We make attachments for mini excavators of about 1.5 to 4 t and sell them through dealers to foresters, farmers and tree surgeons. We want a hydraulic rotating log grapple, with hooks for a quick coupler, to lift, turn and stack logs.

1. Volume is 300 a year. Works cost should stay under €2,500.
2. It hangs from a CW05 quick coupler. The hook plates are 20 mm thick and stand 184 mm apart inside.
3. It carries a 500 kg log, also with the grapple lying level and the log held out from the coupler.
4. The jaws open to at least 900 mm between tips and hold a single 100 mm stem tight.
5. It turns without limit both ways, with 900 N m at 250 bar, and reaches 180 degrees a second at a third of that torque.
6. The jaws work at 200 bar and 20 l/min and close from fully open within 1.5 s. A burst hose must not drop the log.
7. It bears 30 kN hanging at rest, and 15 kN when the driver presses it down on a pile.
8. Closed height is at most 900 mm, hooks included and hoses left out. Width over the jaws is at most 360 mm, and mass at most 150 kg with hoses.
9. The excavator gives two double-acting circuits through half-inch ISO 7241-A couplings. There is no electric supply.
10. Some customers own a rotator with four M12 bolts on a 173 mm circle, alternately 60 and 120 degrees apart. The grapple's lower part must bolt to it.
11. It works in mud, bark and rain. Logs must not strike the hydraulics that work the jaws.
12. Dealers must be able to change pins and hoses with hand tools, and renew worn pivots in a plain workshop, from a small stock of parts.

## Design

**What the log asks for**

A 500 kg log weighs 4.9 kN. With the grapple upright, the jaws share it. With the grapple level, the whole weight bends the neck, and that case sizes the shaft and its bearings. The other cases are 30 kN hanging, 15 kN pushed up through the frame, and a jaw tip caught on a stump with full oil pressure behind it.

**A rigid neck**

Many grapples hang from a swinging link. It spares the rotator from bending, but it cannot hold a log out level. Its two crossed pins would also add some 150 mm to a closed height that is already about 800 mm. I bolt the rotator straight to the hook head and to the frame, and accept the bending.

**A motor that also passes the jaw oil**

A small orbit motor with gears could give 900 N m. It would stand beside the rotator, where logs strike, and the jaws would still need a separate oil swivel. A vane motor on the rotator's own axis needs no gears, and its shaft can carry the jaw oil.

The cam ring is 44 mm high, with lands of 52.5 mm radius and two lobes of 63 mm. Two sweeps of π(63² − 52.5²) × 44 give 335 cm³. Eight 6 mm vanes take 44 from that and leave 291 cm³ a turn. At 250 bar this is 1,158 N m without losses, so 900 N m needs 78% efficiency. Opposite chambers share pressure, so the oil puts no side load on the shaft.

At 180 degrees a second the motor takes 8.7 l/min plus leakage. One-way restrictors with a 1.3 mm orifice hold the speed down. Springs start the vanes, and oil from a gallery then holds them out.

**Bearings for a log held out level**

The log lies 342 mm below the frame's top. The two needle bearings sit 99 and 220 mm above it. The log's 5 kN therefore loads them with 5 × 441 / 121 = 18 kN above and 23 kN below. The bending moment at the lower bearing is 2.2 kN m, or about 105 MPa in the 60 mm shaft of 42CrMo4.

An 81112 roller thrust bearing takes the hanging load, and a thin needle thrust bearing takes a push from below. The output flange sits on a 58 mm round for bending and a 51 mm hexagon for torque. Two clamp screws take up the play.

**One cylinder for two jaws**

Two cylinders would double the seals, hoses and cost. One cylinder floats between lever pins on both jaws, and a crossed timing link makes them move together. Without the link, one jaw could open alone.

The bore follows from two limits. With the jaws closed, the cylinder acts only 22.7 and 20.6 mm from the two pivots, about 21.7 mm on average, while half the log acts 237.5 mm from each. That needs 2.45 × 237.5 / 21.7 = 26.8 kN. A 40 mm bore gives 25.1 kN at 200 bar, which is too little. A 63 mm bore needs 1.9 s for the 200 mm stroke. A 50 mm bore gives 39 kN and closes in 1.2 s. The 30 mm rod buckles only at about 230 kN, taken as a plain bar 600 mm long.

The lever arm grows to 66 mm part-way through opening, so the grip is strongest round a thick log.

**Jaws that pass each other**

Jaws that meet tip to tip leave a large hollow in which a thin stem lies loose. These cross. The inner pair of tines runs inside the outer pair with 11 mm between them, and the inner jaw closes 2.5 degrees further so that the tips pass. When closed, about 80 mm remains between the crossed tines and the frame's lower edge.

Tines and tips are 450 HB wear steel, because bark and grit wear them. The lugs are of the same steel, since thin plates carry high pin loads there. The cross members are tubes, 60.3 × 8.8 mm; solid bars would add 6 kg. A solid bar also gives no better joint to the tines, which are welded against shoulders on the tube.

**Frame**

Two 8 mm sides stand 200 mm apart, with the cylinder between them and a belly plate below it. An 8 mm top plate, two arches and a 5 mm apron, bent from S420MC, close the top. Under 30 kN each side pulls 15 kN, 30 mm from the bolts. The top plate alone then sees at most about 315 MPa through its bolt holes, and S355 yields at 355. Four extra 14 mm holes suit the customers' own rotators.

**Keeping hold when a hose bursts**

A counterbalance cartridge sits in a block on the barrel, joined to the base by steel pipe. No hose lies between the valve and the trapped oil. It yields at 260 bar, which puts 144 MPa into the 60 mm barrel.

**Hoses**

Four supply hoses enter the upper housing. Two short ones run from the flange to the valve block, with spiral guards over part of their length. Compact 6.4 mm bore hose bears a 45 mm bend, and I estimate 51 mm at the tightest point of the stroke. The price is speed: 20 l/min runs at 10 m/s and wastes some pressure.

**Making 300 a year**

- Plates are laser cut, a few are bent, and the frame, jaws and head are welded in jigs. This needs no press tools. Pivot holes are finished in line after welding.
- The rotator housings and flange are ductile iron castings. One pattern each pays at this volume and saves cutting them from solid. They need draft and stock on machined faces.
- The cam ring is turned, case-hardened and ground. Rotor, vanes and ring are ground as a set, with 0.055 mm of end play in all before the tie screws are tightened.
- Bearings, seals, cartridge, couplings and hoses are bought.

**Building and mending**

The rotator is stacked from the lower housing up and drawn together by ten M12 screws. It is then bolted to the frame. The jaws follow, then the link, the cylinder, the head and the hoses. The main and lever pins have flags, each held by one screw. The link pin enters through holes in the frame side and inner tine, and a spring pin locks it. All sixteen bushes are of two kinds, and the four pivot ears are alike. Every pin has a grease nipple.

**Check against the brief**

1. Cost: not costed, so €2,500 is not shown; bought parts, castings and shop hours have to be added up before release. The single cylinder, laser-cut plates and bought hydraulics serve it.
2. CW05 hooks: met, 20 mm plates 184 mm apart.
3. 500 kg hanging upright: met by sums. With the jaws closed the log needs 137 of the 200 bar, and the jaws' own weight takes a little more. Held out level: to be tested; the log alone puts about 105 MPa in the shaft.
4. Opening: met, about 1,000 mm. A 100 mm stem: met, since the gap closes to about 80 mm.
5. Endless turning: met. Torque and speed: to be tested.
6. Closing: 1.2 s at full flow; hose losses to be tested. Burst hose: met by layout, to be tested.
7. 30 kN hanging from the frame: met by sums in the top plate, 315 of 355 MPa; the whole load path needs a proof test. Hanging in the closed jaws: missed. The valve yields at 260 bar, or 51 kN, so the jaws open under 2 × 51 × 21.7 / 237.5 = 9.3 kN. I must ask the buyer where the 30 kN hangs; if in the jaws, their levers, the cylinder and the valve setting must change. 15 kN pressing down: missed, because the S355 plates welded to the apron have still to be worked out for this push. The apron itself should bear it. I estimate that in mild steel S235 its edge would start to yield at 10 kN, about two thirds of the push; S420MC lifts that point to 10 × 420 / 235, about 18 kN.
8. Height: met, about 800 mm. Width: met, 321 mm over the flag screws. Mass: 116 kg is the design figure without hoses; a tally of the pieces comes nearer 130 kg with them. Either is within 150 kg, to be weighed.
9. Two circuits, ISO 7241-A couplings, no electrics: met.
10. Customers' rotators: met by the four 14 mm holes, on a 173 mm circle and alternately 60 and 120 degrees apart.
11. Mud, bark and rain: to be tested. Logs striking the hydraulics: missed for the jaw hoses, which loop outside the frame and are only partly guarded. A log could tear one off, so before release a steel guard, bolted to the frame so that dealers can still reach the hoses, must cover each loop. Its shape has to be worked out to clear hoses and jaws over the whole stroke, and it adds some weight. The cylinder and valve lie between the frame sides, with the belly plate under their middle.
12. Dealer repair: the layout serves it, with pins held by screws, nuts and a spring pin, and bushes that close to size when pressed in. It is not shown until each pin, bush and hose has been changed in a trial with a dealer's tools.

One more weakness is my own choice. The rotator has no brake, so an off-centre log on a tilted head will creep round. This stays open: the buyer has yet to say whether it may creep, and if not, a brake must be added.

The model does not yet have the steel guards over the jaw hoses.

design.py (build123d, millimetres) builds the pieces and their assembly, and ends with product, the parts list, where each made piece names the folder of its shop programs. Its other words: bodies: what moves as one, the first standing still; joins: how the copies of a body hold; joints: a tree, each at 0 in the pose drawn; holds_by: the pair that keeps a setting, or hand, or load; stops: copies that meet at the end of a range; loops: pins that close a linkage; followers: pushed along until they touch; springs: their two ends; cables: drawn only; order: each copy with the way it comes from, and how far; show: about six seconds of the product at work; stands: false if it is held, hung or bolted down; mounted: what a wall, door or bench holds; part_of: the larger machine; carries: the load of its use; yearly: how many are made in a year; spec: the ratings, loads, sizes and flows of such a product; drives: what moves each axis; tools: tool points with their payload. Part 1 of 3:

FILE: design.py
"""Rotating log grapple for mini excavators: hook head, vane rotator, welded frame, two bypassing jaws on one floating cylinder."""
import math
from collections import namedtuple

from build123d import *


# ---------------------------------------------------------------- standards
Thread = namedtuple("Thread", "d pitch core")
M6, M8, M10, M12 = Thread(6, 1, 5), Thread(8, 1.25, 6.8), Thread(10, 1.5, 8.5), Thread(12, 1.75, 10.2)
M8_FINE, M10_FINE = Thread(8, 1, 7), Thread(10, 1, 9)  # DIN 71412 grease nipples, DIN 906 taper plugs
M20_FINE, M50_FINE, M54_FINE = Thread(20, 1.5, 18.5), Thread(50, 1.5, 48.5), Thread(54, 1.5, 52.5)
G14, G38 = Thread(13.16, 1.337, 11.8), Thread(16.66, 1.337, 15.25)  # ISO 228 ports
Drilling = namedtuple("Drilling", "at way d depth thread tapped", defaults=(None, 0))
UP, DOWN = (0, 0, 1), (0, 0, -1)
POINT = 0.3  # length of a 118 degree drill point, in diameters
EDGE = 0.5  # lead-in chamfer
RELIEF, UNDERCUT = 3, 2.3  # thread relief: width, and diameter under the thread's
WELD_PLAY = 0.4
PIN_PLAY = 0.08
PRESS = 0.09  # a bush is turned this much over, inside and out, and closes to size in its seat
SEAT_PRESS, SLIP = 0.03, 0.04  # N6 bearing seats; slip fits

# ---------------------------------------------------------------- linkage; jaw sizes run outboard and up from the pivot
PIVOT_Y, PIVOT_Z = 237.5, 257
LEVER_AT, LINK_AT, TUBE_AT = (62, 23), (-59, -18), (5, -74)
INNER_LEAD = 2.5  # the inner jaw closes this much further, so that the tips pass
STROKE = 200
MAIN_D, PIN_D = 30, 25
HEAD_TURN = -3
PAYLOAD, CRADLE_Z = 500, -175  # kg, and where the log lies on the crossed tines

# ---------------------------------------------------------------- frame, from the middle between the pivots
SIDE_X, SIDE_T, SIDE_END_R = 100, 8, 36
SHOULDER, KEEL, KEEL_RISE = (102, 163), (118, -104), 7
TUBE_ROOM = 5  # the sides are hollowed this far clear of the closed jaws' tubes
TOP_Z, TOP_T, TOP_L = 167, 8, 196
APRON_T, APRON_BEND, APRON_Z, APRON_R = 5, 6, 78, 40
SLOT_L, SLOT_W, SLOT_Z = 78, 38, 114
BOLT_PITCH, BOLT_HOLE = 140, 17
SPARE_CIRCLE, SPARE_ANGLE, SPARE_HOLE = 173, 30, 14  # for rotators with a four-hole 173 flange
ARCH_T, ARCH_H = 5, (17, 49)
ACCESS_D = 27
BELLY_T, BELLY_R, BELLY_FLAT, BELLY_WING, BELLY_ANGLE, BELLY_Z = 3, 8, 220, 40, 27, -91
BOSS_X, BOSS_D, BOSS_SPIGOT = (82, 110), 54, 48
SHIM = (MAIN_D, 42, 1)  # DIN 988, picked from 0.5 to 2 to suit the jaw as welded
RATING_PLATE, RATING_Z = (92, 58, 1), -2
COLLAR_LEAD = 1  # leads a bush's collar into its fork
Bush = namedtuple("Bush", "bore seat length collar lip")
MAIN_BUSH, EYE_BUSH = Bush(MAIN_D, 36, 13, 47, 2.5), Bush(PIN_D, 30, 16, 40, 1.5)

# ---------------------------------------------------------------- jaws
TINE_T, INNER_X, OUTER_X = 10, 114, 135
TINE_CROWN = (-22, 70)
TINE_BACK = [(50, -53), (220, -31), (85, -51), (445, -33), (360, -60)]  # tangent arcs: radius, sweep
TINE_BELLY = [(80, 89), (27, 0), (120, -38), (220, -45), (375, -39)]
WEAR_T, WEAR_CROWN = 5, (-92, -104)
WEAR_BACK = [(50, -59), (45, -82), (265, -20), (360, -54)]
WEAR_BELLY = [(55, 48), (225, -42), (380, -29)]
TIP_AT, TIP_ANGLE, TIP_W, TIP_T, TIP_LAND, TIP_BEVEL = (-528, -138), -38, 60, 10, 6, 20
TUBE_SPIGOT, TUBE_PROUD = 51, 6
TUBE_D, TUBE_WALL = 60.3, 8.8  # EN 10210; the tines are welded to its full wall, against the shoulders of the spigots
LUG_T, LUG_X = 6, (-62, 8, 54)
LEVER_R, LINK_R, COLLAR_R, EAR_R = 30, 26, 39, 29
EAR_X, EAR_T = 69, 8
SPACER_D = 50
FLAG_T, FLAG_ARM, FLAG_TAIL, FLAG_HOLE = 6, 42, 12, 9
MAIN_FLAG_R, MAIN_FLAG_TURN, LEVER_FLAG_R, LEVER_FLAG_TURN = 26, 225, 22.5, 250
PAD_T, PAD_R, RING_D = 10, 25, 46
PIN_PROUD, PIN_LEAD, PIN_END_PLAY = 2, 2, 0.3
WELL_D, WELL_DEPTH, GREASE_D, GREASE_OUTLET = 16, 6, 5, 3
NUT_H = 20
LINK_T, LINK_W, LINK_EYE_R, LINK_BOSS_D, LINK_BOSS_L = 15, 36, 30, 42, 35
KEEPER_D, KEEPER_L, KEEPER_PIN = 40, 14, 6
LINK_PIN_X = 6.5
WASHER_8, WASHER_10, WASHER_16 = (8.4, 16, 1.6), (10.5, 20, 2), (17, 30, 3)  # ISO 7089

# ---------------------------------------------------------------- cylinder, along its axis from the base eye
CYLINDER_X, BORE, BARREL_D, ROD_D = -24, 50, 60, 30
EYE_D, EYE_L, EYE_FLAT = 54, 58, 22
GUARD_D, GUARD_WALL, GUARD_H, GUARD_SEAT = 24, 3, 13, 23.5
BASE_STUB, BASE_CONE, BASE_END = 30, 29, 40
BARREL = (34, 342)
BARREL_BEVEL, ROD_BEVEL = 4, 10  # welded through: the barrel into the base's spigot, the rod to its core
PORT_S, PORT_SIDE, PORT_D, PORT_FLOOR = (56, 304), 19, 6, 5
PORT_BOSS_D, PORT_BOSS = 22, (10, 40)
GLAND, GLAND_LAND, GLAND_THREAD, GLAND_NOSE = (298, 352), 309, 324, 42
GLAND_BORE, GLAND_PLAY = 30.1, 0.08
GLAND_RING, GLAND_RING_S, GLAND_RING_W = (46, 2.5), 313, 3.4
BACK_UP_W = 1.4  # a back-up ring on the O-ring's dry side shuts the gap to the barrel
ROD_SEAL, ROD_SEAL_S, ROD_WIPER, ROD_WIPER_S = (38, 6), 332, (40, 5), 347
SPANNER_R = 25
ROD_SHOULDER, ROD_END = 302, 359  # from the rod's eye
ROD_RING = (17, 2)
PISTON_D, PISTON_L, PISTON_SEAL, GUIDE_RING, GUIDE_AT = 49.5, 35, (39, 4.2), (47, 8), (4, 23)

# ---------------------------------------------------------------- holding valve, along its bore from the base end
VALVE_S, VALVE_L, VALVE_H, VALVE_SIDE = 134, 82, 30, (-23, 22)
VALVE_PORTS = (31, 61)
CAVITY, CAVITY_THREAD = [(15, 15), (17, 24), (M20_FINE.core, 53)], 14  # the cartridge's three-port M20 x 1.5 cavity: each diameter, and where it begins
POPPET_D, POPPET_SEAT, POPPET_L, POPPET_LIFT, SEAT_D = 9, 26, 22, 7, 6
SADDLE_S, SADDLE_LOW, SADDLE_SIDE = 160, 18, 8  # the pad under the block
VALVE_SCREWS, VALVE_SCREW_SIDE, VALVE_SCREW_HOLE = (37, 73), 35.5, 7
FEED_R, FEED_ANGLE, FEED_SOCKET, FEED_RING = 37, 45, 6, (8, 2)  # the pipe to the rod side, from the barrel's axis and crown
CAP_L, CAP_SIDE = 24, (15, 35)
PIPE_D, PIPE_WALL, PIPE_IN, PIPE_OUT = 10, 1.5, 12, 14
BANJO_D, BANJO_H, BANJO_BOLT_L, SEAL_T, STUD_L = 22, 14, 29, 2, 12  # ISO 1179 stud ends
HEX_L, NOSE_L, HOSE_NUT, HOSE_END_L, HOSE_BANJO_L = 8, 12, 10, 48, 52
ORIFICE = 1.3
HOSE_D, HOSE_BORE, FERRULE_D, FERRULE_L, FERRULE_GRIP = 14, 6.4, 17.5, 26, 24
WRAP_W, WRAP_T, WRAP_PITCH, WRAP_LAP = 13, 1.5, 15, 7
TIE_W, TIE_T = 4.5, 1.2

# ---------------------------------------------------------------- rotator, up from the frame's top
HUB_D, HUB_H, EAR_H, FLANGE_EAR_R, ARM_ROOT, RIB_R, DRAFT = 110, 68, 38, 18, 25, (55, 79), 1.5
CLAMP_X, CLAMP_END, CLAMP_W, CLAMP_Z, CLAMP_SEAT, CLAMP_WELL, SLIT = 98, 110, 42, (27, 55), 14, 18, 3
NUT_RECESS, SEAT_SIZE, SEAT_FLATS, SEAT_Z, RUN_OUT = (78, 14), 58, 51, 37, 4  # the hexagon carries the torque, the round above it the bending; the clamp takes up their play
HUB_LEAD = 2.5
SHAFT_NUT_H, TAB_T, TAB_W, TAB_R = 11, 1.25, 6, 22.5  # lock nut KM10 and tab washer MB10
OUTLET_Z, OUTLET_FACE, OUTLET_HOLE, SPANNER_ROOM = 38, 25, 25, 10
BODY_D, RING_OD, STACK = 180, 156, (75, 131, 175, 233)
SCREW_CIRCLE, SCREWS, TIE_SEAT, TIE_HOLE, TIE_WELL, SCALLOP_R = 156, 10, 93, 13, 20, 7.5
LIP_D, LIP_H, LIP_BORE, LIP_ROOT = 164, 5, 146, 2  # a lip on each housing centres the cam ring by a spigot, and holds it round against the oil
RING_SPIGOT_L, RING_SPIGOT_ROOT = LIP_H + 0.5, 1  # the shoulders stand clear of the lips, so that the screws clamp the ring's faces
NOTCH_W, NOTCH_H, NOTCH_R = 28, 20, 5.5
ROTOR_R, LAND_R, LOBE_R, RAMP_R = 52, 52.5, 63, 31
END_GAP, TOP_GAP = 0.02, 0.035  # under and over the rotor with the tie screws slack; their squeeze comes off the upper one
DWELL = 23  # half of each land and lobe: a little over half the vanes' pitch, so that a vane always seals on it
JOURNAL, SHAFT_Z, LAND_PLAY, NEEDLE_PLAY = 60, (1, 232), 0.3, 0.03
VANES, VANE_T, VANE_H, VANE_NOSE = 8, 6, 20, 5
ROOT_R, ROOT_D = 34.5, 8  # each vane slot is sawn into a drilled hole, which rounds its root and clears the grinding wheel
VANE_SPRING = dict(wire=0.4, outer=3.8, active_coils=30, free_length=32)  # they only start the vanes; oil from the gallery holds them out
POCKET_D, POCKET_DEPTH, POCKET_AT = 4.2, 14.5, 12
GALLERY_D, GALLERY_H = 87, 1  # joins the vane slots' roots; two check valves feed it from whichever line has the higher pressure
CHECK_R, CHECK_WAY = 40.5, 4
Thrust = namedtuple("Thrust", "outside washer roller shaft_washer")
THRUST, LIFT = Thrust(85, 4.75, 7.5, 4.75), Thrust(85, 1, 3, 4.75)  # 81112 for the hanging load; AXK 6085 with AS and WS washers for a push from below
THRUST_RING_D, THRUST_RING_T = 78, 2
NEEDLE, NEEDLE_Z = (72, 25), (86.5, 207.5)  # NK 60/25, on the hardened shaft: outside and width, and where the two stand
GROOVE, GROOVE_W = 7.5, 3.2  # rotary seal housing: diameter over the shaft's, width
SHAFT_SEAL_Z, WIPER, SKIRT_D, SKIRT_Z = 80.5, (95, 4), 103, 69
SWIVEL_SEALS, OIL_GROOVE, OIL_LEAD = (180, 191.5, 203), (54, 5), 1  # the oil grooves lie in the shaft, with lead-ins, and the feed holes open in their floors
OIL_D, OIL_Y, PLUG_L, PLUG_SPOT, PLUG_WELL = 5, 10, 8, 3, 5  # a plug's well is this much wider than its thread, and this deep
FACE_RING, TOP_RING = (132, 2.5), (78, 2.5)
PORT_ANGLES, PORT_Z, PORT_FACE, PORT_SPOT, PORT_DROP = (-54, -18, 18, 54), 212, 88, 26, 4
WINDOW_R, WINDOW_W, WINDOW_ENDS, WINDOW_DEPTH = 56, 10, (28, 63), 4
CROSS_Z, CROSS_CORNERS, RISER_ANGLES, CROSS_START, CROSS_D, CROSS_STEP = 186, ((59, 146), (59, 213)), (230, 150), 66, 6, 15
VENT_ANGLE = 270
DOWEL_R, DOWEL_D, DOWEL_HOLE, DOWEL_L = 60, 6, 6.3, 60  # fast in the lower housing; they only clock the ring and the upper housing
TOP_DOWELS, TOP_DOWEL_D, TOP_DOWEL_L = (126, -126), 8, 16

# ---------------------------------------------------------------- head, for a CW05 quick coupler
HEAD_L, HEAD_W, HEAD_T = 302, 270, 15
CHEEK_T, CHEEK_GAP = 20, 184
CHEEK = [(-151, 0), (151, 0), (188, 64, 70), (198, 124, 34), (150, 130, 30), (128, 120, 10), (127, 102, 8), (156, 101, 19), (156, 60, 21), (112, 60, 45),
         (23, 154, 86), (-45, 86, 10), (-47, 58, 17), (-83, 52, 17), (-92, 109, 14), (-151, 92, 5), (-158, 67, 3), (-108, 76, 3), (-104, 43, 3), (-161, 13, 2)]
RIB_H = 38

# ---------------------------------------------------------------- sizes that follow
LOWER_Z, RING_Z, UPPER_Z, HEAD_Z = STACK
RING_H = UPPER_Z - RING_Z
VANE_L = RING_H - END_GAP - TOP_GAP  # as long as the rotor; both are ground as a set with the cam ring
SPRING_SEAT = ROOT_R - math.sqrt(ROOT_D**2 - VANE_SPRING["outer"]**2) / 2
VANE_TURN = HEAD_TURN + 180 / VANES
THRUST_Z = RING_Z - THRUST_RING_T - sum(THRUST[1:])
LIFT_Z = HUB_H + sum(LIFT[1:])
SWIVEL_OIL = [(a + b) / 2 for a, b in zip(SWIVEL_SEALS, SWIVEL_SEALS[1:])]
TOP_PLATE_Z = TOP_Z - APRON_T - TOP_T
SIDE_TOP = TOP_Z - APRON_T - APRON_BEND
TUBE_BORE = TUBE_D - 2 * TUBE_WALL
LINK_X = (LUG_X[1] + LUG_T + LUG_X[2]) / 2
PIPE_UP = PORT_BOSS[1] + SEAL_T + BANJO_H / 2
PIPE_L = VALVE_S - PORT_S[0] - PIPE_IN - PIPE_OUT
SADDLE_TOP, VALVE_END = PIPE_UP - VALVE_H / 2, VALVE_S + VALVE_L
CAP_S = PORT_S[1] - CAP_L / 2
NECK_L = HUB_D / 2 - OUTLET_FACE + SPANNER_ROOM
Pin = namedtuple("Pin", "d length grease threaded")  # lengths from the nipple's end
INNER_PIN, OUTER_PIN = (Pin(MAIN_D, end - EAR_X + PIN_LEAD, end - sum(BOSS_X) / 2, False) for end in (x + TINE_T + FLAG_T + PIN_PROUD for x in (INNER_X, OUTER_X)))
BASE_PIN, ROD_PIN = (Pin(PIN_D, end - LUG_X[0] + LUG_T + PIN_END_PLAY, end - fed, True) for end, fed in zip((x + LUG_T + PAD_T + FLAG_T + PIN_PROUD for x in LUG_X[1:]), (CYLINDER_X, LINK_X)))
LINK_PIN = Pin(PIN_D, LUG_X[2] + LUG_T + KEEPER_L + 16 - LINK_PIN_X, LUG_X[2] + LUG_T + KEEPER_L + 16 - LINK_X, False)


# ================================================================ sketches and features
def radial(r, angle, z=0):
    return Vector(r * math.cos(math.radians(angle)), r * math.sin(math.radians(angle)), z)


def half_section(points):
    """Half section of a turned piece, from (radius, z) points."""
    with BuildSketch(Plane.XZ) as sketch:
        with BuildLine():
            Polyline(*points, close=True)
        make_face()
    return sketch.sketch


def rounded(corners, plane=Plane.XY):
    """Polygon through (x, y) or (x, y, corner radius)."""
    with BuildSketch(plane) as sketch:
        with BuildLine():
            ends = []
            for before, corner, after in zip(corners[-1:] + corners, corners, corners[1:] + corners):
                at = Vector(corner[:2])
                back, on = (Vector(before[:2]) - at).normalized(), (Vector(after[:2]) - at).normalized()
                leg = corner[2] / math.tan(math.radians(back.get_angle(on)) / 2) if len(corner) > 2 else 0
                ends.append((at + back * leg, at + on * leg))
                if leg:
                    TangentArc(*ends[-1], tangent=-back)
            for one, other in zip(ends, ends[1:] + ends):
                Line(one[1], other[0])
        make_face()
    return sketch.sketch


def sickle(crown, back, belly):
    """Outline of two chains of tangent arcs that leave the crown in opposite ways and are joined at the tip."""
    with BuildSketch() as sketch:
        with BuildLine():
            tips = []
            for way, chain in (((1, 0), back), ((-1, 0), belly)):
                at = crown
                for size, sweep in chain:
                    edge = JernArc(at, way, size, sweep) if sweep else Line(at, at + way * size)
                    at, way = edge @ 1, edge % 1
                tips.append(at)
            Line(*tips)
        make_face()
    return sketch.sketch


def belted(*circles):
    """Outline drawn taut round (centre, radius) circles, listed anticlockwise."""
    with BuildSketch() as sketch:
        with BuildLine():
            runs = []
            for (a, ra), (b, rb) in zip(circles, circles[1:] + circles):
                span = Vector(b) - Vector(a)
                out = span.normalized().rotate(Axis.Z, -math.degrees(math.acos((ra - rb) / span.length)))
                runs.append(Line(Vector(a) + out * ra, Vector(b) + out * rb))
            for one, other in zip(runs, runs[1:] + runs):
                TangentArc(one @ 1, other @ 0, tangent=one % 1)
        make_face()
    return sketch.sketch


def tapped(at, way, thread, length, depth=None):
    return Drilling(at, way, thread.core, depth or length + 2 * thread.pitch, thread, length)


def drill(holes):
    """Cuts drillings, with their points and threads, from the part that is being built."""
    for hole in holes:
        mouth = [(hole.thread.d / 2, 0), (hole.thread.d / 2, hole.tapped), (hole.d / 2, hole.tapped)] if hole.thread else [(hole.d / 2, 0)]
        plane = Plane(hole.at, z_dir=hole.way)
        outline = half_section([(0, 0), *mouth, (hole.d / 2, hole.depth), (0, hole.depth + POINT * hole.d)])
        revolve(plane * outline, Axis(hole.at, hole.way), mode=Mode.SUBTRACT)


def spot_face(at, way, d, length):
    """Cuts a flat-bottomed round from the part that is being built, from its floor outward."""
    add(Solid.make_cylinder(d / 2, length, Plane(at, z_dir=way)), mode=Mode.SUBTRACT)


def sleeve(bore, outside, start, end, edge=EDGE):
    """Half section of a ring with all four edges broken."""
    a, b = bore / 2, outside / 2
    return [(a, start + edge), (a + edge, start), (b - edge, start), (b, start + edge), (b, end - edge), (b - edge, end), (a + edge, end), (a, end - edge)]


def band(bore, outside, start, width):
    return [(bore / 2, start), (outside / 2, start), (outside / 2, start + width), (bore / 2, start + width)]


def turned(points):
    with BuildPart() as part:
        revolve(half_section(points), Axis.Z)
    return part.part


def plate(outline, thickness, holes=()):
    """Flat piece with round holes, each (centre, diameter)."""
    with BuildPart() as part:
        extrude(outline, thickness, dir=UP)
        for at, d in holes:
            with Locations(Vector(at)):
                Hole(d / 2)
    return part.part


TUBE_HOLE, SPIGOT_HOLE = (TUBE_AT, TUBE_D + WELD_PLAY), (TUBE_AT, TUBE_SPIGOT + WELD_PLAY)
SCREW_ANGLES = [k * 360 / SCREWS for k in range(SCREWS)]
SCREW_PLACES = [radial(SCREW_CIRCLE / 2, a) for a in SCREW_ANGLES]
BOLT_PLACES = [Vector(x, y) * BOLT_PITCH / 2 for x, y in ((1, 1), (-1, 1), (-1, -1), (1, -1))]
DOWEL_PLACES = [radial(DOWEL_R, a) for a in (90, 270)]
TOP_DOWEL_PLACES = [radial(SCREW_CIRCLE / 2, a) for a in TOP_DOWELS]
VANE_ANGLES = [VANE_TURN + k * 360 / VANES for k in range(VANES)]
VANE_REACH = [LOBE_R if abs(radial(1, a - HEAD_TURN).Y) < 0.5 else LAND_R for a in VANE_ANGLES]  # four stand on the lobes, four on the lands
FLAG_SCREW_AT = radial(FLAG_ARM, MAIN_FLAG_TURN)


# ================================================================ head
def make_head_plate():
    with BuildPart() as part:
        with BuildSketch():
            RectangleRounded(HEAD_L, HEAD_W, 2)
        extrude(amount=HEAD_T)
        with Locations(SCREW_PLACES):
            Hole((M10.d + 1) / 2)
        with Locations(TOP_DOWEL_PLACES):
            Hole(TOP_DOWEL_D / 2)
    return part.part


def make_hook_cheek():
    return plate(rounded(CHEEK), CHEEK_T)


def make_head_rib():
    half, weld = CHEEK_GAP / 2, 10
    return plate(rounded([(weld - half, 0), (half - weld, 0), (half, weld), (half, RIB_H), (-half, RIB_H), (-half, weld)]), HEAD_T)


# ================================================================ rotator
FACE_GROOVE, TOP_GROOVE = ((bore - 1, bore + 6, 2) for bore, _ in (FACE_RING, TOP_RING))  # diameters and depth
PORT_HEIGHTS = [PORT_Z, SWIVEL_OIL[1] + PORT_DROP, SWIVEL_OIL[0] + PORT_DROP, PORT_Z]
TURN_ANGLES = PORT_ANGLES[::3]


def cross_drillings():
    """Plugged drillings that lead round the bore from each turn port to the window opposite, on two levels. Each is stepped, and its mouth guides the long drill."""
    mouths, ways = [], []
    for start, riser, corner, z in zip((radial(CROSS_START, TURN_ANGLES[1]), radial(WINDOW_R, TURN_ANGLES[0])), RISER_ANGLES, CROSS_CORNERS, (PORT_Z, CROSS_Z)):
        meet = radial(*corner)
        for end in (start, radial(WINDOW_R, riser)):
            way = (end - meet).normalized()
            back = meet.dot(way) + math.sqrt(meet.dot(way) ** 2 - meet.length**2 + (PORT_FACE - 2) ** 2)
            mouths.append(tapped(meet - way * back + (0, 0, z), way, M8_FINE, PLUG_L + 3, back + CROSS_STEP))
            ways.append(Drilling(meet + way * CROSS_STEP + (0, 0, z), way, CROSS_D, (end - meet).length - CROSS_STEP))
    return mouths, ways


def port_way(port, angle):
    """From a turn port past its riser to its check valve, or from a jaw port to its groove of the swivel."""
    if angle in TURN_ANGLES:
        return Drilling(port.at, port.way, OIL_D, PORT_FACE - CHECK_R - 1)
    return Drilling(port.at - (0, 0, PORT_DROP), port.way, OIL_D, PORT_FACE - JOURNAL / 2 + 1)


CROSS_MOUTHS, CROSS_WAYS = cross_drillings()
RISERS = [Drilling(radial(WINDOW_R, a, UPPER_Z), UP, OIL_D, z - UPPER_Z) for a, z in zip(TURN_ANGLES + RISER_ANGLES, (PORT_Z, PORT_Z, PORT_Z, CROSS_Z))]
CHECK_SEATS = [tapped(radial(CHECK_R, a, UPPER_Z), UP, M8_FINE, GALLERY_H + PLUG_L + 2) for a in TURN_ANGLES]
CHECK_WAYS = [Drilling(seat.at, UP, CHECK_WAY, PORT_Z - UPPER_Z) for seat in CHECK_SEATS]
PLUG_WELLS = [Drilling(hole.at - hole.way * 10, hole.way, M8_FINE.d + PLUG_SPOT, 10) for hole in CROSS_MOUTHS]
WINDOWS = [[base + way * a for a in (WINDOW_ENDS[0], sum(WINDOW_ENDS) / 2, WINDOW_ENDS[1])] for base in (0, 180) for way in (1, -1)]  # one over each ramp
SUPPLY_PORTS = [tapped(radial(PORT_FACE, a, z), -radial(1, a), G38, 12.5) for a, z in zip(PORT_ANGLES, PORT_HEIGHTS)]
PORT_WAYS = [port_way(port, a) for port, a in zip(SUPPLY_PORTS, PORT_ANGLES)]
VENT = tapped(radial(BODY_D / 2, VENT_ANGLE, NEEDLE_Z[1] + NEEDLE[1] / 2), -radial(1, VENT_ANGLE), M8_FINE, PLUG_L + 3, (BODY_D - NEEDLE[0]) / 2 + 1)  # lets out what passes the top seal
TIE_THREADS = [tapped(at + (0, 0, UPPER_Z), UP, M12, 21) for at in SCREW_PLACES]
TOP_THREADS = [tapped(at + (0, 0, HEAD_Z), DOWN, M10, 21) for at in SCREW_PLACES]
UPPER_DOWELS = [Drilling(at + (0, 0, UPPER_Z), UP, DOWEL_HOLE, 11) for at in DOWEL_PLACES]
LOWER_DOWELS = [Drilling(at + (0, 0, RING_Z), DOWN, DOWEL_D, 11) for at in DOWEL_PLACES]
HEAD_DOWELS = [Drilling(at + (0, 0, HEAD_Z), DOWN, TOP_DOWEL_D, 10) for at in TOP_DOWEL_PLACES]
LAND, NEEDLE_SEAT_R, THRUST_SEAT_R, LIFT_SEAT_R = (JOURNAL + LAND_PLAY) / 2, (NEEDLE[0] - SEAT_PRESS) / 2, (THRUST.outside - SEAT_PRESS) / 2, (LIFT.outside + SLIP / 2) / 2
UPPER_LIP_Z, LOWER_LIP_Z = UPPER_Z - LIP_H, RING_Z + LIP_H
UPPER_BORE = [(LIP_BORE / 2 + EDGE, UPPER_LIP_Z), (LIP_BORE / 2, UPPER_LIP_Z + EDGE), (LIP_BORE / 2, UPPER_Z, LIP_ROOT), (GALLERY_D / 2, UPPER_Z), (GALLERY_D / 2, UPPER_Z + GALLERY_H),
              (LAND + EDGE, UPPER_Z + GALLERY_H), (LAND, UPPER_Z + GALLERY_H + EDGE), (LAND, NEEDLE_Z[1])]
UPPER_SEAT = [(NEEDLE_SEAT_R + EDGE, HEAD_Z), (NEEDLE_SEAT_R, HEAD_Z - EDGE), (NEEDLE_SEAT_R, NEEDLE_Z[1])]
UPPER_GROOVES = [(JOURNAL + GROOVE, z - GROOVE_W / 2, GROOVE_W) for z in SWIVEL_SEALS]
LOWER_BORE = [(LIP_BORE / 2 + EDGE, LOWER_LIP_Z), (LIP_BORE / 2, LOWER_LIP_Z - EDGE), (LIP_BORE / 2, RING_Z, LIP_ROOT), (GALLERY_D / 2, RING_Z), (GALLERY_D / 2, THRUST_Z + THRUST.washer + 1),
              (THRUST_SEAT_R, THRUST_Z + THRUST.washer), (THRUST_SEAT_R, THRUST_Z), (NEEDLE_SEAT_R + EDGE, THRUST_Z), (NEEDLE_SEAT_R, THRUST_Z - EDGE),
              (NEEDLE_SEAT_R, NEEDLE_Z[0]), (LAND, NEEDLE_Z[0]), (LAND, LIFT_Z)]
LIFT_SEAT = [(WIPER[0] / 2 + EDGE, SKIRT_Z), (WIPER[0] / 2, SKIRT_Z + EDGE), (WIPER[0] / 2, SKIRT_Z + WIPER[1]), (LIFT_SEAT_R + EDGE, SKIRT_Z + WIPER[1]),
             (LIFT_SEAT_R, SKIRT_Z + WIPER[1] + EDGE), (LIFT_SEAT_R, LIFT_Z)]
UPPER_RIM = [(LIP_D / 2 - EDGE, UPPER_LIP_Z), (LIP_D / 2, UPPER_LIP_Z + EDGE), (LIP_D / 2, UPPER_Z),
             (BODY_D / 2 - 1, UPPER_Z), (BODY_D / 2, UPPER_Z + 1), (BODY_D / 2, HEAD_Z - 1), (BODY_D / 2 - 1, HEAD_Z)]
SKIRT = [(SKIRT_D / 2 - EDGE, SKIRT_Z), (SKIRT_D / 2, SKIRT_Z + EDGE), (SKIRT_D / 2, LOWER_Z)]
LOWER_RIM = [(BODY_D / 2 - 5, LOWER_Z), (BODY_D / 2, LOWER_Z + 5), (BODY_D / 2, RING_Z - 1), (BODY_D / 2 - 1, RING_Z),
             (LIP_D / 2, RING_Z), (LIP_D / 2, LOWER_LIP_Z - EDGE), (LIP_D / 2 - EDGE, LOWER_LIP_Z)]
RING_SPIGOT_R = (LIP_BORE - SLIP) / 2  # ground, and so are the lips round it
RING_END = [(RING_SPIGOT_R - LIP_ROOT, 0), (RING_SPIGOT_R, LIP_ROOT), (RING_SPIGOT_R, RING_SPIGOT_L, RING_SPIGOT_ROOT), (RING_OD / 2 - EDGE, RING_SPIGOT_L), (RING_OD / 2, RING_SPIGOT_L + EDGE)]
RING_TOP = [(r, RING_H - z, *root) for r, z, *root in RING_END]


def make_upper_housing():
    with BuildPart() as part:
        revolve(rounded([*UPPER_SEAT, *UPPER_BORE[::-1], *UPPER_RIM], Plane.XZ), Axis.Z)
        for d, z, width in UPPER_GROOVES:
            revolve(half_section(band(JOURNAL, d, z, width)), Axis.Z, mode=Mode.SUBTRACT)
        revolve(half_section(band(*FACE_GROOVE[:2], UPPER_Z, FACE_GROOVE[2])), Axis.Z, mode=Mode.SUBTRACT)
        revolve(half_section(band(*TOP_GROOVE[:2], HEAD_Z, -TOP_GROOVE[2])), Axis.Z, mode=Mode.SUBTRACT)
        with BuildSketch(Plane.XY.offset(UPPER_Z)):
            for angles in WINDOWS:
                SlotArc(Edge.make_three_point_arc(*(radial(WINDOW_R, a) for a in angles)), WINDOW_W)
        extrude(amount=WINDOW_DEPTH, mode=Mode.SUBTRACT)
        for at in SCREW_PLACES:
            spot_face(at + (0, 0, UPPER_Z), DOWN, 2 * SCALLOP_R, LIP_H)
        for port in SUPPLY_PORTS:
            spot_face(port.at, -port.way, PORT_SPOT, 5)
        drill(SUPPLY_PORTS + PORT_WAYS + RISERS + CHECK_SEATS + CHECK_WAYS + TIE_THREADS + TOP_THREADS + UPPER_DOWELS + HEAD_DOWELS + PLUG_WELLS + CROSS_MOUTHS + CROSS_WAYS + [VENT])
    return part.part


def notch():
    return rounded([(BODY_D / 2 + 8, NOTCH_W / 2), (LIP_D / 2 + EDGE, NOTCH_W / 2, NOTCH_R), (LIP_D / 2 + EDGE, -NOTCH_W / 2, NOTCH_R), (BODY_D / 2 + 8, -NOTCH_W / 2)])


def make_lower_housing():
    with BuildPart() as part:
        revolve(rounded([*SKIRT, *LOWER_RIM, *LOWER_BORE, *LIFT_SEAT[::-1]], Plane.XZ), Axis.Z)
        revolve(half_section(band(JOURNAL, JOURNAL + GROOVE, SHAFT_SEAL_Z, GROOVE_W)), Axis.Z, mode=Mode.SUBTRACT)
        revolve(half_section(band(*FACE_GROOVE[:2], RING_Z, -FACE_GROOVE[2])), Axis.Z, mode=Mode.SUBTRACT)
        gap = notch()
        with BuildSketch(Plane.XY.offset(RING_Z)):
            with PolarLocations(0, SCREWS, 180 / SCREWS):
                add(gap)
        extrude(amount=-NOTCH_H, mode=Mode.SUBTRACT)
        with Locations(Plane.XY.offset(LOWER_Z).reverse()):
            with Locations(SCREW_PLACES):
                CounterBoreHole(TIE_HOLE / 2, TIE_WELL / 2, TIE_SEAT - LOWER_Z)
        for at in SCREW_PLACES:
            spot_face(at + (0, 0, RING_Z), UP, 2 * SCALLOP_R, LIP_H)
        drill(LOWER_DOWELS)
    return part.part


def cam_track(land_r=LAND_R):
    """Two lobes on the x axis and two lands on the y axis. Each ramp is two tangent arcs, so matched that rising vanes take the oil that falling ones give up."""
    land, lobe, inner = radial(land_r, 90 - DWELL), radial(LOBE_R, DWELL), radial(LOBE_R - RAMP_R, DWELL)
    outer = land + land.normalized() * ((land - inner).length ** 2 - RAMP_R**2) / (2 * (RAMP_R - (land - inner).dot(land.normalized())))
    crest = inner + (outer - inner).normalized() * RAMP_R
    with BuildSketch() as sketch:
        with BuildLine():
            ramp = TangentArc(land, crest, tangent=radial(1, -DWELL))
            TangentArc(crest, lobe, tangent=ramp % 1)
            mirror(about=Plane.XZ)
            CenterArc((0, 0), LOBE_R, -DWELL, 2 * DWELL)
            mirror(about=Plane.YZ)
            for middle in (90, 270):
                CenterArc((0, 0), land_r, middle - DWELL, 2 * DWELL)
        make_face()
    return sketch.sketch


def make_cam_ring():
    with BuildPart() as part:
        revolve(rounded([(0, 0), *RING_END, *RING_TOP[::-1], (0, RING_H)], Plane.XZ), Axis.Z)
        with Locations(SCREW_PLACES):
            Hole(SCALLOP_R)
        extrude(cam_track(), RING_H, dir=UP, mode=Mode.SUBTRACT)
        with Locations(DOWEL_PLACES):
            Hole(DOWEL_HOLE / 2)
    return part.part


SEAT_R, SEAT_END = SEAT_SIZE / 2, HUB_H - 2  # the seat passes through the seal untouched, and a slender cone leads on to the journal
SHAFT_LOWER = [(M50_FINE.d / 2 - 1, SHAFT_Z[0]), (M50_FINE.d / 2, SHAFT_Z[0] + 1), (M50_FINE.d / 2, NUT_RECESS[1] + RELIEF), (SEAT_R, NUT_RECESS[1] + RELIEF + 2),
               (SEAT_R, SEAT_END), (JOURNAL / 2, SEAT_END + 3), (JOURNAL / 2, RING_Z + END_GAP), (ROTOR_R, RING_Z + END_GAP)]
SHAFT_UPPER = [(JOURNAL / 2 - 0.7, SHAFT_Z[1]), (JOURNAL / 2, SHAFT_Z[1] - 2), (JOURNAL / 2, UPPER_Z - TOP_GAP), (ROTOR_R, UPPER_Z - TOP_GAP)]
ROOT_PLACES = [radial(ROOT_R, a) for a in VANE_ANGLES]
SHAFT_RELIEF = (M50_FINE.d - UNDERCUT, NUT_RECESS[1], RELIEF)
TAB_FLOOR, TAB_END = TAB_R - 0.5, NUT_RECESS[1] + 1
OUTLETS = [tapped(Vector(0, s * OUTLET_FACE, OUTLET_Z), Vector(0, -s, 0), G38, 12.2) for s in (-1, 1)]
SHAFT_WELLS = [Drilling(Vector(0, s * OIL_Y, z), Vector(way), M10_FINE.d + PLUG_SPOT, PLUG_WELL) for z, way in zip(SHAFT_Z, (UP, DOWN)) for s in (-1, 1)]
SHAFT_WAYS = [tapped(well.at + well.way * PLUG_WELL, well.way, M10_FINE, PLUG_L + 3, SHAFT_Z[1] / 2 - PLUG_WELL + 2) for well in SHAFT_WELLS]  # from both ends
SHAFT_FEEDS = [Drilling(Vector(0, s * JOURNAL / 2, z), (0, -s, 0), OIL_D - EDGE, JOURNAL / 2 - OIL_Y) for s, z in zip((1, -1), SWIVEL_OIL)]


def oil_groove(z):
    floor, half, r = OIL_GROOVE[0] / 2, OIL_GROOVE[1] / 2, JOURNAL / 2
    flank = [(floor, half), (r - OIL_LEAD, half), (r + OIL_LEAD, half + 2 * OIL_LEAD)]
    return half_section([(x, z + dz) for x, dz in flank] + [(x, z - dz) for x, dz in flank[::-1]])


def make_rotor_shaft():
    with BuildPart() as part:
        revolve(half_section([(0, SHAFT_Z[0]), *SHAFT_LOWER, *SHAFT_UPPER[::-1], (0, SHAFT_Z[1])]), Axis.Z)
        revolve(half_section(band(SHAFT_RELIEF[0], M50_FINE.d + 1, *SHAFT_RELIEF[1:])), Axis.Z, mode=Mode.SUBTRACT)
        for z in SWIVEL_OIL:
            revolve(oil_groove(z), Axis.Z, mode=Mode.SUBTRACT)
        with BuildSketch(Plane.XY.offset(RING_Z)):
            with Locations(ROOT_PLACES):
                Circle(ROOT_D / 2)
            with PolarLocations(ROTOR_R, VANES, VANE_TURN):
                Rectangle(2 * (ROTOR_R - ROOT_R), VANE_T)
        extrude(amount=RING_H, mode=Mode.SUBTRACT)
        flat, top = (SEAT_FLATS - SLIP) / 2, SEAT_Z + 1 + RUN_OUT
        for angle in range(30, 360, 60):
            side = Plane((0, 0, 0), x_dir=radial(1, angle), z_dir=radial(1, angle - 90))
            extrude(rounded([(flat, 0), (JOURNAL, 0), (JOURNAL, top), (flat, top, RUN_OUT)], side), SEAT_R, both=True, mode=Mode.SUBTRACT)
        with BuildSketch(Plane.XZ.offset(TAB_FLOOR)):
            SlotCenterToCenter(2 * TAB_END, TAB_W, rotation=90)
        extrude(amount=TAB_W, mode=Mode.SUBTRACT)
        for port in OUTLETS:
            spot_face(port.at, -port.way, OUTLET_HOLE, 5)
        for well in SHAFT_WELLS:
            spot_face(well.at, well.way, well.d, well.depth)
        drill(OUTLETS + SHAFT_WAYS + SHAFT_FEEDS)
    return part.part


VANE_W = VANE_T - 2 * END_GAP


def make_vane():
    """The round nose touches the track along one line, so the oil under the foot always outweighs the oil on the nose."""
    half = VANE_W / 2
    flank = VANE_H - VANE_NOSE + math.sqrt(VANE_NOSE**2 - half**2)
    with BuildPart() as part:
        with BuildSketch(Plane.YZ):
            with BuildLine():
                sides = Polyline((-half, flank), (-half, 0), (half, 0), (half, flank))
                ThreePointArc(sides @ 1, (0, VANE_H), sides @ 0)
            make_face()
        extrude(amount=VANE_L / 2, both=True)
        for x in (-POCKET_AT, POCKET_AT):
            spot_face((x, 0, POCKET_DEPTH), DOWN, POCKET_D, POCKET_DEPTH)
    return part.part


def vane_foot(reach):
    return reach - SLIP - VANE_H


def vane_spring_length(reach):
    return vane_foot(reach) - SPRING_SEAT + POCKET_DEPTH


def vane_spring(reach):
    return turned(band(VANE_SPRING["outer"] - 2 * VANE_SPRING["wire"], VANE_SPRING["outer"], 0, vane_spring_length(reach)))


def make_vane_spring():
    return vane_spring(LOBE_R)


def make_land_vane_spring():
    """The same spring, as it stands under a vane that is on a land."""
    return vane_spring(LAND_R)


THRUST_RING_BORE = JOURNAL + 0.1


def make_thrust_ring():
    """Passes the hanging load to the thrust bearing. Ground to suit, it sets the rotor's end gaps; the shaft nut then takes the play out of both thrust bearings."""
    return turned(band(THRUST_RING_BORE, THRUST_RING_D, 0, THRUST_RING_T + END_GAP))


def flange_outline():
    """Hub and four ears, at the parting face."""
    with BuildSketch() as sketch:
        Circle(HUB_D / 2)
        for at in BOLT_PLACES:
            add(belted(((0, 0), ARM_ROOT), (at, FLANGE_EAR_R)))
        fillet([v for v in sketch.vertices() if abs(math.hypot(v.X, v.Y) - HUB_D / 2) < 0.01 and abs(v.Y) > 1], 8)
    return sketch.sketch


def flange_casting(stock=0):
    """The flange as it leaves the sand, with stock on the faces that are machined."""
    grow = stock * math.tan(math.radians(DRAFT))
    with BuildPart() as part:
        for outline, ribbed in ((flange_outline(), True), (rounded([(0, -CLAMP_W / 2), (CLAMP_END, -CLAMP_W / 2, 6), (CLAMP_END, CLAMP_W / 2, 6), (0, CLAMP_W / 2)]), False)):
            with BuildSketch(Plane.XY.offset(-stock)):
                add(outline)
                if stock:
                    offset(amount=grow)
            extrude(amount=HUB_H + 2 * stock, taper=DRAFT)
            if ribbed:
                top, fall = HUB_H - 6, (HUB_H - 6 - EAR_H) / (RIB_R[1] - RIB_R[0])
                foot = (RIB_R[1] - stock / fall, EAR_H + stock)
                revolve(half_section([(RIB_R[0] - 12 / fall, top + 12), foot, (BOLT_PITCH, foot[1]), (BOLT_PITCH, top + 12)]), Axis.Z, mode=Mode.SUBTRACT)
    return part.part


CLAMP_THREADS = [tapped(Vector(CLAMP_X, CLAMP_SEAT, z), Vector(0, -1, 0), M10, CLAMP_SEAT + CLAMP_W / 2 + 3) for z in CLAMP_Z]


def make_output_flange():
    with BuildPart() as part:
        add(flange_casting())
        r, seat = SEAT_FLATS / 2, (SEAT_SIZE + SLIP) / 2
        revolve(half_section([(0, 0), (NUT_RECESS[0] / 2, 0), (NUT_RECESS[0] / 2, NUT_RECESS[1]), (r - EDGE, NUT_RECESS[1]), (r - EDGE, SEAT_Z), (seat, SEAT_Z),
                              (seat, HUB_H - HUB_LEAD), (seat + HUB_LEAD, HUB_H), (0, HUB_H)]), Axis.Z, mode=Mode.SUBTRACT)
        with BuildSketch():
            RegularPolygon(r, 6, major_radius=False)
            Rectangle(CLAMP_END + 1, SLIT, align=(Align.MIN, Align.CENTER))
        extrude(amount=HUB_H, mode=Mode.SUBTRACT)
        with Locations(BOLT_PLACES):
            Hole(BOLT_HOLE / 2)
        for port in OUTLETS:
            spot_face((0, 0, OUTLET_Z), -port.way, OUTLET_HOLE, HUB_D)
        for hole in CLAMP_THREADS:
            spot_face(hole.at, -hole.way, CLAMP_WELL, 10)
            spot_face(hole.at, hole.way, M10.d + 1, CLAMP_SEAT)
        drill(CLAMP_THREADS)
    return part.part


# ================================================================ frame
def on_jaw(point, inner):
    """A jaw's point as (y, z) from the middle between the pivots."""
    p = Vector(point).rotate(Axis.Z, -INNER_LEAD if inner else 0)
    return Vector((-1 if inner else 1) * (PIVOT_Y + p.X), p.Y)


def make_frame_side():
    def touch(corner, turn):
        span = Vector(corner) - (PIVOT_Y, 0)
        return span.normalized().rotate(Axis.Z, turn * math.degrees(math.acos(SIDE_END_R / span.length))) * SIDE_END_R + (PIVOT_Y, 0)

    with BuildPart() as part:
        with BuildSketch():
            with BuildLine():
                slope = Line(SHOULDER, touch(SHOULDER, -1))
                TangentArc(slope @ 1, touch(KEEL, 1), tangent=slope % 1)
                Line(touch(KEEL, 1), KEEL)
                mirror(about=Plane.YZ)
                Line(SHOULDER, (-SHOULDER[0], SHOULDER[1]))
                ThreePointArc(KEEL, (0, KEEL[1] + KEEL_RISE), (-KEEL[0], KEEL[1]))
            make_face()
            with Locations((0, SIDE_TOP)):
                Rectangle(TOP_L + WELD_PLAY, TOP_Z - SIDE_TOP, align=(Align.CENTER, Align.MIN), mode=Mode.SUBTRACT)
            tube = on_jaw(TUBE_AT, True)
            with Locations(tube, (-tube.X, tube.Y)):
                Circle(TUBE_D / 2 + TUBE_ROOM, mode=Mode.SUBTRACT)
            with Locations((0, SLOT_Z)):
                SlotOverall(SLOT_L, SLOT_W, mode=Mode.SUBTRACT)
        extrude(amount=SIDE_T)
        with Locations((-PIVOT_Y, 0), (PIVOT_Y, 0)):
            Hole((BOSS_SPIGOT + WELD_PLAY) / 2)
        with Locations(on_jaw(LINK_AT, True)):
            Hole(ACCESS_D / 2)  # the link pin goes in here
    return part.part


TOP_HOLES = [(at, BOLT_HOLE) for at in BOLT_PLACES] + [(radial(SPARE_CIRCLE / 2, base + way * SPARE_ANGLE), SPARE_HOLE) for base in (0, 180) for way in (1, -1)]


def make_apron():
    """One sheet, bent down over both sides."""
    def skin(t):
        x, z = SIDE_X + SIDE_T + t, TOP_Z - APRON_T + t
        return [(-x, APRON_Z), (-x, z, APRON_BEND + t), (x, z, APRON_BEND + t), (x, APRON_Z)]

    half = TOP_L / 2
    with BuildPart() as part:
        extrude(rounded(skin(APRON_T) + skin(0)[::-1], Plane.XZ), half, both=True)
        fillet(part.edges().filter_by(Axis.X).group_by(Axis.Z)[0], APRON_R)
        with BuildSketch(Plane.YZ):
            with Locations((0, SLOT_Z)):
                SlotOverall(SLOT_L, SLOT_W)
        extrude(amount=2 * SIDE_X, both=True, mode=Mode.SUBTRACT)
        for at, d in TOP_HOLES:
            spot_face(at + (0, 0, TOP_Z), DOWN, d, APRON_T)
    return part.part


def make_top_plate():
    return plate(rounded([(x * SIDE_X, y * TOP_L / 2) for x, y in ((1, 1), (-1, 1), (-1, -1), (1, -1))]), TOP_T, TOP_HOLES)


def make_shoulder_arch():
    crown, foot = ARCH_H
    with BuildPart() as part:
        with BuildSketch():
            with BuildLine():
                rim = Polyline((8 - SIDE_X, -foot), (-SIDE_X, -foot), (-SIDE_X, 0), (SIDE_X, 0), (SIDE_X, -foot), (SIDE_X - 8, -foot))
                ThreePointArc(rim @ 1, (0, -crown), rim @ 0)
            make_face()
        extrude(amount=ARCH_T, dir=UP)
    return part.part


def make_belly_plate():
    def skin(radius, z):
        corner = BELLY_FLAT / 2 + radius * math.tan(math.radians(BELLY_ANGLE / 2))
        end = Vector(corner, z) + radial(BELLY_WING + corner - BELLY_FLAT / 2, BELLY_ANGLE)
        return [(-end.X, end.Y), (-corner, z, radius), (corner, z, radius), (end.X, end.Y)]

    with BuildPart() as part:
        extrude(rounded(skin(BELLY_R + BELLY_T, 0) + skin(BELLY_R, BELLY_T)[::-1], Plane.YZ), SIDE_X, both=True)
    return part.part


BOSS_L, BOSS_STEP = BOSS_X[1] - BOSS_X[0], SIDE_X - BOSS_X[0]


def make_pivot_boss():
    with BuildPart() as part:
        revolve(half_section(sleeve(MAIN_BUSH.seat, BOSS_SPIGOT, 0, BOSS_L)), Axis.Z)
        revolve(half_section([(BOSS_SPIGOT / 2 - 1, 0), (BOSS_D / 2 - EDGE, 0), (BOSS_D / 2, EDGE), (BOSS_D / 2, BOSS_STEP), (BOSS_SPIGOT / 2 - 1, BOSS_STEP)]), Axis.Z)
    return part.part


def make_rating_plate():
    with BuildPart() as part:
        with BuildSketch():
            RectangleRounded(*RATING_PLATE[:2], 3)
        extrude(amount=RATING_PLATE[2])
    return part.part


def bush_outside(bush):
    seat = (bush.seat + PRESS) / 2
    return [(seat - EDGE, bush.length), (seat, bush.length - 1), (seat, 0), (bush.collar / 2, 0), (bush.collar / 2, COLLAR_LEAD - bush.lip), (bush.collar / 2 - COLLAR_LEAD, -bush.lip)]


def flanged_bush(bush):
    r = (bush.bore + PRESS) / 2
    return turned([*bush_outside(bush), (r + EDGE, -bush.lip), (r, EDGE - bush.lip), (r, bush.length - EDGE), (r + EDGE, bush.length)])


def make_main_bush():
    return flanged_bush(MAIN_BUSH)


def make_eye_bush():
    return flanged_bush(EYE_BUSH)


# ================================================================ jaws
def tine(*more):
    return plate(sickle(TINE_CROWN, TINE_BACK, TINE_BELLY), TINE_T, [((0, 0), MAIN_D), SPIGOT_HOLE, (FLAG_SCREW_AT, M8.d), *more])


def make_outer_tine():
    return tine()


def make_inner_tine():
    return tine((LINK_AT, ACCESS_D))


def make_wear_plate():
    return plate(sickle(WEAR_CROWN, WEAR_BACK, WEAR_BELLY), WEAR_T)


def tip_plate(half):
    bevel = (TIP_T - TIP_LAND) / math.tan(math.radians(TIP_BEVEL))
    with BuildPart() as part:
        extrude(half_section([(0, TIP_T - TIP_LAND), (bevel, 0), (TIP_W, 0), (TIP_W, TIP_T), (0, TIP_T)]), half, both=True)
    return part.part


def make_outer_tip():
    return tip_plate(OUTER_X)


def make_inner_tip():
    return tip_plate(INNER_X)


SPIGOT_L = TINE_T + TUBE_PROUD

TUBE_END = [(TUBE_BORE / 2, EDGE), (TUBE_BORE / 2 + EDGE, 0), (TUBE_SPIGOT / 2 - EDGE, 0), (TUBE_SPIGOT / 2, EDGE), (TUBE_SPIGOT / 2, SPIGOT_L), (TUBE_D / 2 - EDGE, SPIGOT_L), (TUBE_D / 2, SPIGOT_L + EDGE)]


def cross_tube(tine_x):
    half = tine_x + SPIGOT_L
    return turned([(r, half - depth) for r, depth in TUBE_END] + [(r, depth - half) for r, depth in TUBE_END[::-1]])


def make_outer_tube():
    return cross_tube(OUTER_X)


def make_inner_tube():
    return cross_tube(INNER_X)


def make_lever_lug():
    return plate(belted((LEVER_AT, LEVER_R), (LINK_AT, LINK_R), (TUBE_AT, COLLAR_R)), LUG_T, [(LEVER_AT, PIN_D), TUBE_HOLE])


def make_double_lug():
    return plate(belted((LEVER_AT, LEVER_R), (LINK_AT, LINK_R), (TUBE_AT, COLLAR_R)), LUG_T, [(LEVER_AT, PIN_D), (LINK_AT, PIN_D), TUBE_HOLE])


def make_link_lug():
    return plate(belted((LINK_AT, LINK_R), (TUBE_AT, COLLAR_R)), LUG_T, [(LINK_AT, PIN_D), TUBE_HOLE])


def make_pivot_ear():
    return plate(belted(((0, 0), EAR_R), (TUBE_AT, COLLAR_R)), EAR_T, [((0, 0), MAIN_D), TUBE_HOLE])


def make_tine_spacer():
    return turned(sleeve(MAIN_D, SPACER_D, 0, OUTER_X - INNER_X))


def teardrop(radius, thickness, bore, screw):
    return plate(belted(((0, 0), radius), ((FLAG_ARM, 0), FLAG_TAIL)), thickness, [((0, 0), bore), ((FLAG_ARM, 0), screw)])


def make_flag_pad():
    return teardrop(PAD_R, PAD_T, PIN_D, M8.d)


def make_main_flag():
    return teardrop(MAIN_FLAG_R, FLAG_T, MAIN_D + WELD_PLAY / 2, FLAG_HOLE)


def make_lever_flag():
    return teardrop(LEVER_FLAG_R, FLAG_T, PIN_D + WELD_PLAY / 2, FLAG_HOLE)


def make_nut_ring():
    return turned(sleeve(PIN_D, RING_D, 0, LUG_T))


KEEPER_OFF = 7  # the spring pin passes beside the grease way
KEEPER_HOLE = Drilling(Vector(KEEPER_OFF, KEEPER_D / 2, KEEPER_L / 2), (0, -1, 0), KEEPER_PIN, KEEPER_D)


def make_pin_keeper():
    with BuildPart() as part:
        revolve(half_section(sleeve(PIN_D, KEEPER_D, 0, KEEPER_L)), Axis.Z)
        drill([KEEPER_HOLE])
    return part.part


def pin_outside(pin):
    """From the nipple's end at z = 0 downward."""
    r, thread, end = (pin.d - PIN_PLAY) / 2, M20_FINE.d / 2, -pin.length - NUT_H - 2
    top = [(r - 1.5, 0), (r, -1.5)]
    if pin.threaded:
        return top + [(r, 1 - pin.length), (r - EDGE, -pin.length), (thread, -pin.length), (thread, end + 1), (thread - 1, end)]
    return top + [(r, PIN_LEAD - pin.length), (r - 1, -pin.length)]


def grease_ways(pin):
    return [tapped(Vector(0, 0, -WELL_DEPTH), DOWN, M8_FINE, 8), Drilling(Vector(0, 0, 0), DOWN, GREASE_D, pin.grease + 2),
            Drilling(Vector(pin.d / 2, 0, -pin.grease), (-1, 0, 0), GREASE_OUTLET, pin.d / 2)]


def greased_pin(pin, *more):
    outside = pin_outside(pin)
    with BuildPart() as part:
        revolve(half_section([(0, -WELL_DEPTH), (WELL_D / 2, -WELL_DEPTH), (WELL_D / 2, 0), *outside, (0, outside[-1][1])]), Axis.Z)
        if pin.threaded:
            revolve(half_section(band(M20_FINE.d - UNDERCUT, M20_FINE.d, -pin.length, -RELIEF)), Axis.Z, mode=Mode.SUBTRACT)
        drill([*grease_ways(pin), *more])
    return part.part


def make_inner_pin():
    return greased_pin(INNER_PIN)


def make_outer_pin():
    return greased_pin(OUTER_PIN)


def make_base_pin():
    return greased_pin(BASE_PIN)


def make_rod_pin():
    return greased_pin(ROD_PIN)


LINK_PIN_HOLE = Drilling(Vector(KEEPER_OFF, PIN_D / 2, LUG_X[2] + LUG_T + KEEPER_L / 2 - LINK_PIN_X - LINK_PIN.length), (0, -1, 0), KEEPER_PIN, PIN_D)


def make_link_pin():
    return greased_pin(LINK_PIN, LINK_PIN_HOLE)


LINK_L = (on_jaw(LEVER_AT, False) - on_jaw(LINK_AT, True)).length


def make_timing_link():
    with BuildPart() as part:
        with BuildSketch() as sketch:
            Rectangle(LINK_L, LINK_W, align=(Align.MIN, Align.CENTER))
            with Locations((0, 0), (LINK_L, 0)):
                Circle(LINK_EYE_R)
            fillet([v for v in sketch.vertices() if abs(abs(v.Y) - LINK_W / 2) < 0.01], 80)
        extrude(amount=LINK_T)
        with Locations((0, 0), (LINK_L, 0)):
            Hole((LINK_BOSS_D + WELD_PLAY) / 2)
    return part.part


def make_link_boss():
    return turned(sleeve(EYE_BUSH.seat, LINK_BOSS_D, 0, LINK_BOSS_L))


# ================================================================ cylinder and holding valve
EYE_NIPPLE = tapped(Vector(0, GUARD_SEAT, EYE_L / 2), Vector(0, -1, 0), M8_FINE, 12)


def make_cylinder_eye():
    with BuildPart() as part:
        revolve(half_section(sleeve(EYE_BUSH.seat, EYE_D, 0, EYE_L)), Axis.Z)
        split(bisect_by=Plane.YZ.offset(EYE_FLAT), keep=Keep.BOTTOM)
        spot_face(EYE_NIPPLE.at, -EYE_NIPPLE.way, GUARD_D + 1, 5)
        drill([EYE_NIPPLE])
    return part.part


def make_nipple_guard():
    return turned(band(GUARD_D - 2 * GUARD_WALL, GUARD_D, 0, GUARD_H))


BASE_OUTSIDE = [(BASE_STUB / 2, EYE_FLAT), (BARREL_D / 2, BASE_CONE), (BARREL_D / 2, BARREL[0] - BARREL_BEVEL), (BARREL_D / 2 - BARREL_BEVEL, BARREL[0]),
                (BORE / 2 - 0.1, BARREL[0]), (BORE / 2 - 0.1, BASE_END - 1), (BORE / 2 - 1.1, BASE_END)]


def make_cylinder_base():
    return turned([(0, EYE_FLAT), *BASE_OUTSIDE, (0, BASE_END)])


BARREL_MOUTH = [(M54_FINE.d / 2 + EDGE, BARREL[1]), (M54_FINE.d / 2, BARREL[1] - EDGE), (M54_FINE.d / 2, GLAND_THREAD - RELIEF),
                (M54_FINE.core / 2, GLAND_THREAD - RELIEF), (BORE / 2, GLAND_THREAD - 2 * RELIEF)]


FEED = radial(FEED_R, FEED_ANGLE)
ROD_PORT = Drilling(radial(BARREL_D / 2, FEED_ANGLE, PORT_S[1]), -radial(1, FEED_ANGLE), PORT_D, (BARREL_D - BORE) / 2 + 1)


def make_barrel():
    """From honed tube, 50 H8 x 60."""
    with BuildPart() as part:
        r = BARREL_D / 2
        revolve(half_section([(BORE / 2, BARREL[0]), (r - BARREL_BEVEL, BARREL[0]), (r, BARREL[0] + BARREL_BEVEL), (r, BARREL[1] - EDGE), (r - EDGE, BARREL[1]), *BARREL_MOUTH]), Axis.Z)
        spot_face((PORT_FLOOR, PORT_SIDE, PORT_S[0]), (1, 0, 0), PORT_D, r)
        drill([ROD_PORT])
    return part.part


def on_barrel(up, side, start, end, socket, way, holes):
    """Bar that is hollowed to lie along the barrel, with a socket for the feed pipe in one end."""
    with BuildPart() as part:
        with BuildSketch(Plane.XY.offset(start)):
            with Locations((up[0], side[0])):
                Rectangle(up[1] - up[0], side[1] - side[0], align=Align.MIN)
            Circle(BARREL_D / 2, mode=Mode.SUBTRACT)
        extrude(amount=end - start)
        spot_face(FEED + (0, 0, socket), way, PIPE_D + 0.1, FEED_SOCKET)
        drill(holes)
    return part.part


FACE_PORT_S = VALVE_S + VALVE_PORTS[1]
SADDLE = ((SADDLE_LOW, SADDLE_TOP), (SADDLE_SIDE, PORT_SIDE + VALVE_SIDE[1]), SADDLE_S, VALVE_END)
SADDLE_WAYS = [Drilling(FEED + (0, 0, VALVE_END), DOWN, PORT_D, VALVE_END - FACE_PORT_S + 2), Drilling(Vector(SADDLE_TOP, FEED.Y, FACE_PORT_S), (-1, 0, 0), PORT_D - 1, SADDLE_TOP - FEED.X)]
SADDLE_HOLES = [Drilling(Vector(SADDLE_TOP, VALVE_SCREW_SIDE, VALVE_S + u), (-1, 0, 0), VALVE_SCREW_HOLE, SADDLE_TOP - SADDLE_LOW + 1) for u in VALVE_SCREWS]
CAP = (CAP_SIDE, CAP_SIDE, CAP_S, CAP_S + CAP_L)
CAP_WAYS = [Drilling(FEED + (0, 0, CAP_S), UP, PORT_D + 1, CAP_L / 2 + 4), Drilling(ROD_PORT.at, -ROD_PORT.way, PORT_D, FEED_R - BARREL_D / 2)]


def make_valve_saddle():
    return on_barrel(*SADDLE, VALVE_END, DOWN, SADDLE_WAYS + SADDLE_HOLES)


def make_port_cap():
    return on_barrel(*CAP, CAP_S, UP, CAP_WAYS)


def make_feed_pipe():
    return turned(band(PIPE_D - 2 * PIPE_WALL, PIPE_D, 0, CAP_S - VALVE_END + 2 * FEED_SOCKET))


def make_port_boss():
    """Stands on the barrel beside its crown; z runs up from the barrel's axis."""
    with BuildPart() as part:
        revolve(half_section(band(G14.d, PORT_BOSS_D, PORT_BOSS[0], PORT_BOSS[1] - PORT_BOSS[0])), Axis.Z)
        with Locations((0, -PORT_SIDE, 0)):
            Cylinder(BARREL_D / 2, 2 * PORT_BOSS_D, rotation=(0, 90, 0), mode=Mode.SUBTRACT)
    return part.part
